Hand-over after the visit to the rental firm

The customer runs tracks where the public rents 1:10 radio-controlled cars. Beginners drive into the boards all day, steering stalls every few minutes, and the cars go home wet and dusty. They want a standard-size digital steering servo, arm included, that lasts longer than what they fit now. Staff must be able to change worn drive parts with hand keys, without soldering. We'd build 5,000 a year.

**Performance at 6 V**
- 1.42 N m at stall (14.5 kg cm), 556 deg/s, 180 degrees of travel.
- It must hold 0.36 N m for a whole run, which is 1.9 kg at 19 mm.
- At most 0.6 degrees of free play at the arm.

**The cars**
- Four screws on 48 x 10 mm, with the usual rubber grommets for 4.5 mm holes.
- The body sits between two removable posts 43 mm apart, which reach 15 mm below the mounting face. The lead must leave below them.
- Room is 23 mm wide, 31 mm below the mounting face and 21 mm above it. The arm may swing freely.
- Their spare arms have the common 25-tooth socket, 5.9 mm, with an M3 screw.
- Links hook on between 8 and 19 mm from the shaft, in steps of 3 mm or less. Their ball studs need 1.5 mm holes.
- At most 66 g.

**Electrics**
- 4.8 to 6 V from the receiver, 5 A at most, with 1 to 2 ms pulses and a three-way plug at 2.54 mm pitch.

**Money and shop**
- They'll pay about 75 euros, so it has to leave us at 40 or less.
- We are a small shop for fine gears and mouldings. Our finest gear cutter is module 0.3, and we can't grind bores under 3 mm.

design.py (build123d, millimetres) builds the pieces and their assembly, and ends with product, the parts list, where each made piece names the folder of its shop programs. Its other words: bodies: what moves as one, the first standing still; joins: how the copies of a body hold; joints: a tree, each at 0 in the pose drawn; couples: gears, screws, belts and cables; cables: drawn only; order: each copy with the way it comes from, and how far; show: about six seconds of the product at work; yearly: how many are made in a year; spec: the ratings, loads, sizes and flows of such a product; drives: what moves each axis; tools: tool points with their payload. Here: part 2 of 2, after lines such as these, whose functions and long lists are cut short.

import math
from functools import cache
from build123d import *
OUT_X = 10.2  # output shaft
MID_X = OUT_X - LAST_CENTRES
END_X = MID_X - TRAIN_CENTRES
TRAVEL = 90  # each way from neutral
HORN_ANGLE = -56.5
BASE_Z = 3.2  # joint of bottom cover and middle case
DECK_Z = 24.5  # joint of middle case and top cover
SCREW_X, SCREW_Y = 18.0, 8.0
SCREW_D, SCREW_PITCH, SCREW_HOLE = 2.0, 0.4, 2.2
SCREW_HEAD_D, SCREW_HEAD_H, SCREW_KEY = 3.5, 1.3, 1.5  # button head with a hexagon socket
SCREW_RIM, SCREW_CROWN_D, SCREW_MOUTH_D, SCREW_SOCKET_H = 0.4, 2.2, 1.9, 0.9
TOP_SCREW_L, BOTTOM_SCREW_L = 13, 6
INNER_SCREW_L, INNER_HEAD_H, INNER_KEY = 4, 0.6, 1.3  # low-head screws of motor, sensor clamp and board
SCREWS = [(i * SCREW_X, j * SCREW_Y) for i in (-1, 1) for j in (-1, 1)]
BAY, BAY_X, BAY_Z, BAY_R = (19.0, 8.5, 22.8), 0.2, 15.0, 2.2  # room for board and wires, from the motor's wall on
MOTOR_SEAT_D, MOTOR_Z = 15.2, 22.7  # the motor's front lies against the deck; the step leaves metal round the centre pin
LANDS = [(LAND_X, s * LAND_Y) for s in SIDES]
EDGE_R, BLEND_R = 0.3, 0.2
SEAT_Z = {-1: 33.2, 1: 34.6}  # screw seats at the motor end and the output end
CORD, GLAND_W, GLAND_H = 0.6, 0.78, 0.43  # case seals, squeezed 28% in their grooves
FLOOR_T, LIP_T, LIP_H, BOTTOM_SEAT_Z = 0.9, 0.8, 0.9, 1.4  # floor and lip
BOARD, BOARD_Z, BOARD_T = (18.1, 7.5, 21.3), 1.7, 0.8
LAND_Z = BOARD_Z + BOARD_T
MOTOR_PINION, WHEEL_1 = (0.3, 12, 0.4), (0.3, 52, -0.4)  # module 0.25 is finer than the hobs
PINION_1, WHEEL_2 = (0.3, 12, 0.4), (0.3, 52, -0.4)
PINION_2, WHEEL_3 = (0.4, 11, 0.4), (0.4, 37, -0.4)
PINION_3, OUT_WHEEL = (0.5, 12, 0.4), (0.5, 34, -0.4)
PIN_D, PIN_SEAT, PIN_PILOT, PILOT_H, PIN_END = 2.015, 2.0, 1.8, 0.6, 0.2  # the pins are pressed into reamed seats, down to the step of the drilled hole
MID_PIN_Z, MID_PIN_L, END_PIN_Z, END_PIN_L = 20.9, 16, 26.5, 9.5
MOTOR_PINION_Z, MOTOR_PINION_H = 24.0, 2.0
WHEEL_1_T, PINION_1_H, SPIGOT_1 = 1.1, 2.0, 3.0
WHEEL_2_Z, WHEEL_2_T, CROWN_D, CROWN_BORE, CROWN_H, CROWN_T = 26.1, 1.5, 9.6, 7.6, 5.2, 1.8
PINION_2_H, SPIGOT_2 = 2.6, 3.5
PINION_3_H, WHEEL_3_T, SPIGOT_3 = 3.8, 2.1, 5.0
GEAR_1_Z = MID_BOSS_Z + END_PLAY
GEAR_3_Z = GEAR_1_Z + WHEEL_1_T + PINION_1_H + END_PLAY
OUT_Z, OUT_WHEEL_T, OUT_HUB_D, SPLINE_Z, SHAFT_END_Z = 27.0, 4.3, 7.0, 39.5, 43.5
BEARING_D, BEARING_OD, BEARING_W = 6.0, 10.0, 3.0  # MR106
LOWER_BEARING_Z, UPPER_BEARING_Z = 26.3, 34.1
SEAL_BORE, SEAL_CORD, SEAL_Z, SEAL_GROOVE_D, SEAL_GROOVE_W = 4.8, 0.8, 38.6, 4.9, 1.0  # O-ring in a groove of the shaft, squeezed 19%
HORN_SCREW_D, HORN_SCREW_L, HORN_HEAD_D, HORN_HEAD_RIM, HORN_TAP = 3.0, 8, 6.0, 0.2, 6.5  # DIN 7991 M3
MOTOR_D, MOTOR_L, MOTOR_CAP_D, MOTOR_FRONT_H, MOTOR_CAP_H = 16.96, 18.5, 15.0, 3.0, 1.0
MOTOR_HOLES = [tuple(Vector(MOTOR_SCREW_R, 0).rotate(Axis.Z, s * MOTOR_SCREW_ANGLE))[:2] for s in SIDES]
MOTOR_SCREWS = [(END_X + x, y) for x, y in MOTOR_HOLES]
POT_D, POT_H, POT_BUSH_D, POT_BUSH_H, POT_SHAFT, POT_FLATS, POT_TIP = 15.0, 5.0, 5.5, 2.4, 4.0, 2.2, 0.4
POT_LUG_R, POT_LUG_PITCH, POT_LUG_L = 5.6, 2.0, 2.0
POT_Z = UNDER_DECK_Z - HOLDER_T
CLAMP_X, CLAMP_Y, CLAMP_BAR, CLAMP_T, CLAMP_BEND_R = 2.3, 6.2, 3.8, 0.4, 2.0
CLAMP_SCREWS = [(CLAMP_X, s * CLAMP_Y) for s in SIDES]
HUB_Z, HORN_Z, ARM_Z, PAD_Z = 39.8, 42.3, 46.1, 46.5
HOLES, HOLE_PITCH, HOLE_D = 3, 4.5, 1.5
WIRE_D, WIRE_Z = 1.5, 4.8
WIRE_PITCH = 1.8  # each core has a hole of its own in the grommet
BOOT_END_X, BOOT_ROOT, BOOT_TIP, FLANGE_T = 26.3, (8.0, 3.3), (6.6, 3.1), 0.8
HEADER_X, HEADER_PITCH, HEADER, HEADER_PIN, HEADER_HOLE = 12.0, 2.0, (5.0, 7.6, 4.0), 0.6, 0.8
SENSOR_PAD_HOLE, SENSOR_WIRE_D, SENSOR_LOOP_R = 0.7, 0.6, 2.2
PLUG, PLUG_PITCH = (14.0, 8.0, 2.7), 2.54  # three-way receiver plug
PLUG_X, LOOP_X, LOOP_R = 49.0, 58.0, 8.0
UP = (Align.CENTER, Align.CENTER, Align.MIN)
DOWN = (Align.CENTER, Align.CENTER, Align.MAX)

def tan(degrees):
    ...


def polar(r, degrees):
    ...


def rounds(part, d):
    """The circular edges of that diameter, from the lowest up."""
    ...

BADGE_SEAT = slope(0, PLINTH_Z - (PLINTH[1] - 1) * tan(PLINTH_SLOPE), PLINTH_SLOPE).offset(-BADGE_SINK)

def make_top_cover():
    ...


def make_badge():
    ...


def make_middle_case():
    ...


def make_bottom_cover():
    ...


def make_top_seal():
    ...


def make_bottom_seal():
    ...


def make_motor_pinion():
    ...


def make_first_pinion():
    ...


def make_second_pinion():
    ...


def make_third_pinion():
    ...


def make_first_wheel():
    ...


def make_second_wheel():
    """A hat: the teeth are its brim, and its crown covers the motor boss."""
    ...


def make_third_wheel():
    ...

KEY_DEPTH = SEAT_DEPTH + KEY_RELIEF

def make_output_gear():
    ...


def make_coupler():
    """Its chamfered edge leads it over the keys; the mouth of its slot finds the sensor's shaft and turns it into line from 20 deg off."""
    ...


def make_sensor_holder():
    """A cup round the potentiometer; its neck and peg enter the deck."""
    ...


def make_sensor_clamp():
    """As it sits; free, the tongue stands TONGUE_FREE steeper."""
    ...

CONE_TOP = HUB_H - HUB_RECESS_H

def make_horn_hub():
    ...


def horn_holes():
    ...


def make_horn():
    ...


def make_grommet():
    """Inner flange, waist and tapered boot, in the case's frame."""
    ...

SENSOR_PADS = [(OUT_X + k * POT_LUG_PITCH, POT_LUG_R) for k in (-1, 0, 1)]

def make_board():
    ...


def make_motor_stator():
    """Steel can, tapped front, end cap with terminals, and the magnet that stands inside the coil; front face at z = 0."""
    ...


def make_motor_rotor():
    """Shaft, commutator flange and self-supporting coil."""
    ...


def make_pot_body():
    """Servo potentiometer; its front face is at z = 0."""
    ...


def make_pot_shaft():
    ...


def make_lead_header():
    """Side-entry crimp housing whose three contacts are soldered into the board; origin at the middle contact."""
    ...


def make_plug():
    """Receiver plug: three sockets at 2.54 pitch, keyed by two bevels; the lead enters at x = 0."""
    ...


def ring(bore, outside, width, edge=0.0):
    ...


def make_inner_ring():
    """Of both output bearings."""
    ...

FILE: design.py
def make_outer_ring():
    """With balls and shields."""
    with BuildPart() as outer:
        add(ring(8.7, BEARING_OD, BEARING_W, BEARING_OD))
        with Locations((0, 0, 0.2)):
            add(ring(7.36, 8.7, BEARING_W - 0.4))
    return outer.part


def make_shaft_seal():
    with BuildPart() as seal:
        Torus((SEAL_BORE + SEAL_CORD) / 2, SEAL_CORD / 2)
    return seal.part


def make_pin(length):
    with BuildPart() as pin:
        Cylinder(PIN_D / 2, length, align=UP)
        chamfer(pin.edges().filter_by(GeomType.CIRCLE), PIN_END, 0.05, reference=pin.faces().filter_by(GeomType.CYLINDER)[0])
    return pin.part


def make_centre_pin():
    return make_pin(MID_PIN_L)


def make_end_pin():
    return make_pin(END_PIN_L)


def make_case_screw(length):
    """A domed head on a low rim; its socket has a countersunk mouth."""
    head, crown, mouth = SCREW_HEAD_D / 2, SCREW_CROWN_D / 2, SCREW_MOUTH_D / 2
    with BuildPart() as screw:
        with BuildSketch(Plane.XZ):
            with BuildLine():
                Polyline((crown, SCREW_HEAD_H), (mouth, SCREW_HEAD_H), (0, SCREW_HEAD_H - mouth * tan(30)), (0, 0), (head, 0), (head, SCREW_RIM))
                RadiusArc((crown, SCREW_HEAD_H), (head, SCREW_RIM), SCREW_HEAD_H)
            make_face()
        revolve(axis=Axis.Z)
        Cylinder(SCREW_D / 2, length, align=DOWN)
        chamfer(rounds(screw, SCREW_D)[0], 0.24)
        with BuildSketch(Plane.XY.offset(SCREW_HEAD_H)):
            RegularPolygon(SCREW_KEY / 2, 6, major_radius=False)
        extrude(amount=-SCREW_SOCKET_H, mode=Mode.SUBTRACT)
    return screw.part


def make_top_screw():
    return make_case_screw(TOP_SCREW_L)


def make_bottom_screw():
    return make_case_screw(BOTTOM_SCREW_L)


def make_inner_screw():
    with BuildPart() as screw:
        Cylinder(SCREW_HEAD_D / 2, INNER_HEAD_H, align=UP)
        fillet(screw.edges().sort_by(Axis.Z)[-1], BLEND_R)
        Cylinder(SCREW_D / 2, INNER_SCREW_L, align=DOWN)
        chamfer(rounds(screw, SCREW_D)[0], 0.24)
        with BuildSketch(Plane.XY.offset(INNER_HEAD_H)):
            RegularPolygon(INNER_KEY / 2, 6, major_radius=False)
        extrude(amount=-SCREW_SOCKET_H, mode=Mode.SUBTRACT)
    return screw.part


def make_horn_screw():
    """The head's top is at z = 0."""
    r, head = HORN_SCREW_D / 2, HORN_HEAD_D / 2
    with BuildPart() as screw:
        with BuildSketch(Plane.XZ):
            Polygon((0, 0), (0, -HORN_SCREW_L), (r - 0.3, -HORN_SCREW_L), (r, 0.3 - HORN_SCREW_L), (r, r - head - HORN_HEAD_RIM), (head, -HORN_HEAD_RIM), (head, 0), align=None)
        revolve(axis=Axis.Z)
        with BuildSketch():
            RegularPolygon(1, 6, major_radius=False)
        extrude(amount=-1.3, mode=Mode.SUBTRACT)
    return screw.part


def gap(gear):
    """The turn that brings a gap, in place of a tooth, onto +x."""
    return 180 / gear[1]


if __name__ == "__main__":
    inner_ring, outer_ring = make_inner_ring(), make_outer_ring()
    top_screw, bottom_screw, inner_screw = make_top_screw(), make_bottom_screw(), make_inner_screw()
    on_horn = Location((OUT_X, 0, HUB_Z), (0, 0, HORN_ANGLE))
    inner_screws = [Location((x, y, z), (turn, 0, 0)) for places, z, turn in ((MOTOR_SCREWS, DECK_Z, 0), (CLAMP_SCREWS, BAY_Z - CLAMP_T, 180), (LANDS, BOARD_Z, 180)) for x, y in places]
    assembly = Compound(children=[
        Location() * make_middle_case(),  # Middle case-1
        Location() * make_top_cover(),  # Top cover-1
        Location() * make_bottom_cover(),  # Bottom cover-1
        Location(BADGE_SEAT) * make_badge(),  # Badge-1
        Location((0, 0, DECK_Z + GLAND_H / 2)) * make_top_seal(),  # Top seal-1
        Location((0, 0, BASE_Z - GLAND_H / 2)) * make_bottom_seal(),  # Bottom seal-1
        *[Location((x, y, SEAT_Z[x / SCREW_X])) * top_screw for x, y in SCREWS],  # Top screw
        *[Location((x, y, BOTTOM_SEAT_Z), (180, 0, 0)) * bottom_screw for x, y in SCREWS],  # Bottom screw
        *[place * inner_screw for place in inner_screws],  # Inner screw
        Location((END_X, 0, MOTOR_Z)) * make_motor_stator(),  # Motor stator-1
        Location((END_X, 0, MOTOR_Z)) * make_motor_rotor(),  # Motor rotor-1
        Location((END_X, 0, MOTOR_PINION_Z)) * make_motor_pinion(),  # Motor pinion-1
        Location((MID_X, 0, MID_PIN_Z)) * make_centre_pin(),  # Centre pin-1
        Location((END_X, 0, END_PIN_Z)) * make_end_pin(),  # End pin-1
        Location((MID_X, 0, GEAR_1_Z), (0, 0, 180 + gap(WHEEL_1))) * make_first_wheel(),  # First wheel-1
        Location((MID_X, 0, GEAR_1_Z + WHEEL_1_T + PINION_1_H), (0, 180, 0)) * make_first_pinion(),  # First pinion-1
        Location((END_X, 0, WHEEL_2_Z), (0, 0, gap(WHEEL_2))) * make_second_wheel(),  # Second wheel-1
        Location((END_X, 0, WHEEL_2_Z + CROWN_H + PINION_2_H), (180, 0, 0)) * make_second_pinion(),  # Second pinion-1
        Location((MID_X, 0, GEAR_3_Z + PINION_3_H), (0, 0, 180 + gap(WHEEL_3))) * make_third_wheel(),  # Third wheel-1
        Location((MID_X, 0, GEAR_3_Z), (0, 0, gap(PINION_3))) * make_third_pinion(),  # Third pinion-1
        Location((OUT_X, 0, OUT_Z)) * make_output_gear(),  # Output gear-1
        Location((OUT_X, 0, OUT_Z + KEY_DEPTH)) * make_coupler(),  # Coupler-1
        *[Location((OUT_X, 0, z)) * inner_ring for z in (LOWER_BEARING_Z, UPPER_BEARING_Z)],  # Bearing inner ring
        *[Location((OUT_X, 0, z)) * outer_ring for z in (LOWER_BEARING_Z, UPPER_BEARING_Z)],  # Bearing outer ring
        Location((OUT_X, 0, SEAL_Z)) * make_shaft_seal(),  # Shaft seal-1
        Location((OUT_X, 0, POT_Z)) * make_sensor_holder(),  # Sensor holder-1
        Location((OUT_X, 0, POT_Z)) * make_pot_body(),  # Potentiometer body-1
        Location((OUT_X, 0, POT_Z)) * make_pot_shaft(),  # Potentiometer shaft-1
        Location((0, 0, BAY_Z - CLAMP_T)) * make_sensor_clamp(),  # Sensor clamp-1
        Location((0, 0, BOARD_Z)) * make_board(),  # Board-1
        Location((HEADER_X, 0, LAND_Z)) * make_lead_header(),  # Lead header-1
        Location() * make_grommet(),  # Grommet-1
        Location((PLUG_X, -2 * LOOP_R, 0), (0, 0, 180)) * make_plug(),  # Plug-1
        on_horn * make_horn_hub(),  # Horn hub-1
        on_horn * make_horn(),  # Horn-1
        on_horn * Location((0, 0, CONE_TOP + HORN_HEAD_RIM)) * make_horn_screw(),  # Horn screw-1
    ])

MOTOR = "coreless brushed DC motor 17 x 18.5, two M2 face holes, knurled shaft 2, 6 V, 18000 rpm, stall 14 mN m at 4.4 A"
POT = "servo potentiometer 15 mm, 5k linear, 220 deg between its end stops, flatted shaft 4"
BEARING = "ball bearing MR106ZZ 6 x 10 x 3"
GREY, STEEL, BRASS = "#6c6f71 plastic", "alloy steel 42CrMo4", "brass C360"
RATIOS = [wheel[1] / pinion[1] for pinion, wheel in ((MOTOR_PINION, WHEEL_1), (PINION_1, WHEEL_2), (PINION_2, WHEEL_3), (PINION_3, OUT_WHEEL))]
OUTPUT = ["Output gear-1", "Coupler-1", "Bearing outer ring-1", "Bearing inner ring-2", "Potentiometer shaft-1", "Horn hub-1", "Horn-1", "Horn screw-1"]


def made(name, material, finish, **more):
    return {name: {"folder": name.lower().replace(" ", "_"), "material": material, "finish": finish, **more}}


def shank(d, pitch, start, length):
    return [{"male": True, "d": d, "pitch": pitch, "from": [0, 0, -start], "to": [0, 0, -length]}]


def axis(name, body, x, **more):
    return {"name": name, "type": "hinge", "on": "case", "moves": body, "at": [x, 0, DECK_Z], "axis": [0, 0, 1], **more}


def lead_core(k, colour):
    ahead, back, hole, y, low = [1, 0, 0], [-1, 0, 0], k * WIRE_PITCH, k * WIRE_D, PLUG[2] / 2
    return {"d": WIRE_D, "finish": colour + " plastic", "through": [
        ["case", [HEADER_X + HEADER[0] - 1.5, k * HEADER_PITCH, WIRE_Z], ahead], ["case", [BAY[0] - FLANGE_T, hole, WIRE_Z], ahead],
        ["case", [BOOT_END_X, hole, WIRE_Z], ahead], ["case", [BOOT_END_X + 5, y, WIRE_Z], ahead], ["case", [LOOP_X, y, WIRE_Z - 1.5], [1, 0, -0.1]],
        ["case", [LOOP_X + LOOP_R + y, -LOOP_R, low + 1], [0, -1, -0.1]], ["case", [LOOP_X, -2 * LOOP_R - y, low], back],
        ["case", [PLUG_X - 1, -2 * LOOP_R - k * PLUG_PITCH, low], back]]}


def sensor_wire(x, y, colour):
    """With a loop of slack, so that both ends are soldered before the board is laid on its lands."""
    down, top, r = [0, 0, -1], POT_Z - POT_H - POT_LUG_L, SENSOR_LOOP_R
    way = [(y, top, down), (y - r, top - r, [0, -1, 0]), (-r, top - r, [0, -1, 0]), (-2 * r, top - 2 * r, down), (-r, top - 3 * r, [0, 1, 0]),
           (y - r, top - 3 * r, [0, 1, 0]), (y, top - 4 * r, down), (y, LAND_Z, down)]
    return {"d": SENSOR_WIRE_D, "finish": colour + " plastic", "through": [["case", [x, at, z], heading] for at, z, heading in way]}


product = {
    "name": "Digital RC servo, standard size, 14.5 kg cm",
    "yearly": 5000,
    "pieces": {
        **made("Middle case", "aluminium 6061-T6", "#939496 anodised aluminium", inside="aluminium"),
        **made("Top cover", "PA6-GF30", GREY),
        **made("Bottom cover", "PA6-GF30", GREY),
        **made("Badge", "PC", "#0f5cb8 plastic"),
        **made("Motor pinion", BRASS, "brass"),
        **made("First wheel", BRASS, "brass"),
        **made("First pinion", STEEL, "steel"),
        **made("Second wheel", STEEL, "steel"),
        **made("Second pinion", STEEL, "steel"),
        **made("Third wheel", STEEL, "steel"),
        **made("Third pinion", STEEL, "steel"),
        **made("Output gear", "case-hardening steel 16MnCr5", "blackened steel"),
        **made("Coupler", "acetal (POM)", "white plastic"),
        **made("Sensor holder", "PA6-GF30", "black plastic"),
        **made("Sensor clamp", "stainless spring steel 301", "stainless steel"),
        **made("Grommet", "rubber NBR", "black rubber"),
        **made("Horn hub", "aluminium 6061-T6", "#0a78c0 anodised aluminium"),
        **made("Horn", "PA6-GF30", "#48484a plastic"),
        **made("Board", "FR4", "green"),
        "Motor stator": {"bought": MOTOR, "material": "steel", "finish": "nickel", "grams": 15.5,
                         "threads": [{"male": False, "d": SCREW_D, "pitch": SCREW_PITCH, "from": [x, y, 0], "to": [x, y, -MOTOR_FRONT_H]} for x, y in MOTOR_HOLES]},
        "Motor rotor": {"bought": MOTOR, "material": "copper", "finish": "copper", "grams": 2},
        "Potentiometer body": {"bought": POT, "material": "PBT", "finish": "#2b5d3a plastic", "grams": 1.6},
        "Potentiometer shaft": {"bought": POT, "material": "acetal", "finish": "black plastic", "grams": 0.4},
        "Bearing inner ring": {"bought": BEARING, "material": "bearing steel", "finish": "steel", "grams": 0.25},
        "Bearing outer ring": {"bought": BEARING, "material": "bearing steel", "finish": "steel", "grams": 0.45},
        "Centre pin": {"bought": "hardened pin 2.015 x 16, ground and lapped to 0.002", "material": "hardened steel, 60 HRC", "finish": "ground steel", "grams": 0.4},
        "End pin": {"bought": "hardened pin 2.015 x 9.5, ground and lapped to 0.002", "material": "hardened steel, 60 HRC", "finish": "ground steel", "grams": 0.24},
        "Top seal": {"bought": "O-ring, bore 30, cord 0.6, NBR, stretched round the rim", "material": "rubber NBR", "finish": "black rubber", "grams": 0.03},
        "Bottom seal": {"bought": "O-ring, bore 30, cord 0.6, NBR, stretched round the lip", "material": "rubber NBR", "finish": "black rubber", "grams": 0.03},
        "Shaft seal": {"bought": f"ORING {SEAL_BORE}x{SEAL_CORD}", "material": "rubber NBR"},
        "Top screw": {"bought": "button head socket screw M2x13, stainless A2, with locking patch", "material": "stainless steel", "finish": "nickel", "grams": 0.35,
                      "threads": shank(SCREW_D, SCREW_PITCH, 0, TOP_SCREW_L)},
        "Bottom screw": {"bought": "button head socket screw M2x6, stainless A2, with locking patch", "material": "stainless steel", "finish": "nickel", "grams": 0.2,
                         "threads": shank(SCREW_D, SCREW_PITCH, 0, BOTTOM_SCREW_L)},
        "Horn screw": {"bought": "countersunk socket screw DIN 7991 M3x8, 12.9, with locking patch", "material": "steel", "finish": "#7d7f80 steel", "grams": 0.55,
                       "threads": shank(HORN_SCREW_D, 0.5, 1.7, HORN_SCREW_L)},
        "Inner screw": {"bought": "extra-low head socket screw M2x4, head 3.5 x 0.6, with locking patch", "material": "steel", "finish": "zinc steel", "grams": 0.11,
                        "threads": shank(SCREW_D, SCREW_PITCH, 0, INNER_SCREW_L)},
        "Lead header": {"bought": "board-in crimp connector, 3 ways at 2.0, side entry, 4 A", "material": "PA66, tinned brass contacts", "finish": "white plastic", "grams": 0.3},
        "Plug": {"bought": "servo plug, 3 sockets at 2.54, 6 V 4 A", "material": "PA66, gilt contacts", "finish": "black plastic", "grams": 0.5},
    },
    "bodies": {
        "case": ["Middle case-1"],
        "output": OUTPUT,
        "third gear": ["Third wheel-1", "Third pinion-1"],
        "second gear": ["Second wheel-1", "Second pinion-1"],
        "first gear": ["First wheel-1", "First pinion-1"],
        "rotor": ["Motor rotor-1", "Motor pinion-1"],
    },
    "joins": [
        ["Motor pinion-1", "Motor rotor-1", "press"], ["Centre pin-1", "Middle case-1", "press"], ["End pin-1", "Middle case-1", "press"],
        *[[f"{n} wheel-1", f"{n} pinion-1", "press"] for n in ("First", "Second", "Third")],
        ["Horn-1", "Horn hub-1", "overmould"],
        ["Board-1", "Motor stator-1", "solder"], ["Lead header-1", "Board-1", "solder"],
        ["Badge-1", "Top cover-1", "glue"],
    ],
    # the range is the controller's; the stop peg meets the cover's lugs at STOP_ANGLE, inside the potentiometer's 110 each way
    "joints": [
        axis("output", "output", OUT_X, range=[-TRAVEL, TRAVEL]),
        axis("gear 3", "third gear", MID_X), axis("gear 2", "second gear", END_X), axis("gear 1", "first gear", MID_X), axis("motor", "rotor", END_X),
    ],
    # teeth, running bores and bearing fits together leave just under 0.5 deg of free play at the output, which the ratios leave out
    "couples": [
        {"follows": "gear 3", "drive": "output", "ratio": -RATIOS[3], "between": ["Third pinion-1", "Output gear-1"]},
        {"follows": "gear 2", "drive": "gear 3", "ratio": -RATIOS[2], "between": ["Second pinion-1", "Third wheel-1"]},
        {"follows": "gear 1", "drive": "gear 2", "ratio": -RATIOS[1], "between": ["First pinion-1", "Second wheel-1"]},
        {"follows": "motor", "drive": "gear 1", "ratio": -RATIOS[0], "between": ["Motor pinion-1", "First wheel-1"]},
    ],
    # lead and bridge leave the motor 4 A and 12.8 mN m; 179 : 1 at 66% makes that 1.5 N m, and 18000 rpm 600 deg/s
    "drives": [{"joint": "output", "by": ["Motor stator-1", "Motor rotor-1"], "rated": 0.36, "peak": 1.42, "speed": 556, "brake": False}],
    "tools": [{"on": "Horn-1", "at": list(Vector(OUT_X, 0, ARM_Z) + polar(horn_holes()[HOLES - 1][0], HORN_ANGLE)), "payload_kg": 1.9}],
    # Rails: 4.8 to 6 V from the receiver, 4 A at stall, by the lead's red and black cores (22 AWG) to J1 and the 5 A fuse F1; 4 V, 5 mA from the board's regulator.
    # Motor: MOSFET bridge Q1 to Q4, interlocked, with forward, reverse, coast and shorted motor; its two terminals stand in the board at M1.
    # Motor current: shunt R8 to an analogue input, by which the controller cuts a lasting stall back to the rated torque.
    # Potentiometer: three wires to RV1, its wiper to the controller's analogue input.
    # Command: 1 to 2 ms pulses on the white core, filtered, to a timer input. Without pulses the bridge is off; there is no brake or stop button.
    # The controller's firmware, which closes the position loop and sets the neutral, is no part of this design
    "cables": [
        lead_core(1, "black"), lead_core(0, "red"), lead_core(-1, "white"),
        *[sensor_wire(x, y, colour) for (x, y), colour in zip(SENSOR_PADS, ("red", "yellow", "green"))],
    ],
    "order": [
        {"put": ["Middle case-1"]},
        {"put": ["Centre pin-1", "End pin-1"], "from": [0, 0, 1], "travel": 20},
        {"group": "motor", "steps": [{"put": ["Motor stator-1", "Motor rotor-1"]}, {"put": ["Motor pinion-1"], "from": [0, 0, 1], "travel": 8}]},
        {"put": ["@motor"], "from": [0, 0, -1], "travel": 30},
        {"put": ["Inner screw-1", "Inner screw-2"], "from": [0, 0, 1], "travel": 20},
        {"group": "sensor", "steps": [{"put": ["Potentiometer body-1", "Potentiometer shaft-1"]}, {"put": ["Sensor holder-1"], "from": [0, 0, 1], "travel": 20}]},
        {"put": ["@sensor"], "from": [0, 0, -1], "travel": 35},
        {"put": ["Sensor clamp-1"], "from": [0, 0, -1], "travel": 20},
        {"put": ["Inner screw-3", "Inner screw-4"], "from": [0, 0, -1], "travel": 25},
        {"group": "gear 1", "steps": [{"put": ["First wheel-1"]}, {"put": ["First pinion-1"], "from": [0, 0, 1], "travel": 6}]},
        {"put": ["@gear 1"], "from": [0, 0, 1], "travel": 16},
        {"group": "gear 2", "steps": [{"put": ["Second wheel-1"]}, {"put": ["Second pinion-1"], "from": [0, 0, 1], "travel": 6}]},
        {"put": ["@gear 2"], "from": [0, 0, 1], "travel": 16},
        {"put": ["Bearing inner ring-1", "Bearing outer ring-1"], "from": [0, 0, 1], "travel": 14},
        {"group": "output gear", "steps": [{"put": ["Output gear-1"]}, {"put": ["Coupler-1"], "from": [0, 0, -1], "travel": 8}]},
        {"put": ["@output gear"], "from": [0, 0, 1], "travel": 16},  # the sensor's shaft stands midway between its stops, and the stop peg toward the lead
        {"group": "gear 3", "steps": [{"put": ["Third pinion-1"]}, {"put": ["Third wheel-1"], "from": [0, 0, 1], "travel": 6}]},
        {"put": ["@gear 3"], "from": [0, 0, 1], "travel": 20},
        {"put": ["Bearing inner ring-2", "Bearing outer ring-2"], "from": [0, 0, 1], "travel": 14},
        {"put": ["Shaft seal-1"], "from": [0, 0, 1], "travel": 10},
        {"put": ["Top seal-1"], "from": [0, 0, 1], "travel": 24},
        {"put": ["Top cover-1"], "from": [0, 0, 1], "travel": 24},
        {"put": [f"Top screw-{k}" for k in (1, 2, 3, 4)], "from": [0, 0, 1], "travel": 28},
        {"group": "board", "steps": [{"put": ["Board-1"]}, {"put": ["Lead header-1"], "from": [0, 0, 1], "travel": 6}]},
        {"put": ["@board", "Grommet-1"], "from": [0, 0, -1], "travel": 12},  # the lead's cores are drawn through the grommet before the header is crimped on
        {"put": ["Inner screw-5", "Inner screw-6"], "from": [0, 0, -1], "travel": 10},  # the motor's terminals are soldered after this
        {"group": "bottom", "steps": [{"put": ["Bottom cover-1"]}, {"put": ["Bottom seal-1"], "from": [0, 0, 1], "travel": 6}]},
        {"put": ["@bottom"], "from": [0, 0, -1], "travel": 10},
        {"put": [f"Bottom screw-{k}" for k in (1, 2, 3, 4)], "from": [0, 0, -1], "travel": 12},
        {"put": ["Plug-1"], "from": [1, 0, 0], "travel": 10},  # comes crimped on the lead
        {"put": ["Badge-1"], "from": list(BADGE_SEAT.z_dir), "travel": 10},
        {"group": "horn", "steps": [{"put": ["Horn hub-1"]}, {"put": ["Horn-1"], "from": [0, 0, 1], "travel": 8}]},  # moulded round the hub, not slid on
        {"put": ["@horn"], "from": [0, 0, 1], "travel": 10},
        {"put": ["Horn screw-1"], "from": [0, 0, 1], "travel": 16},
    ],
    "show": [
        {"move": {"output": 45}, "seconds": 0.8}, {"move": {"output": -45}, "seconds": 1.1}, {"move": {"output": TRAVEL}, "seconds": 1.4},
        {"move": {"output": -TRAVEL}, "seconds": 1.7}, {"move": {"output": 0}, "seconds": 1},
    ],
    "spec": {"grams": 66, "volts": 6, "mates": [["Top cover-1", "holes 48 x 10"]], "loads": [{"joint": "output", "newton_metres": 1.42}]},
}
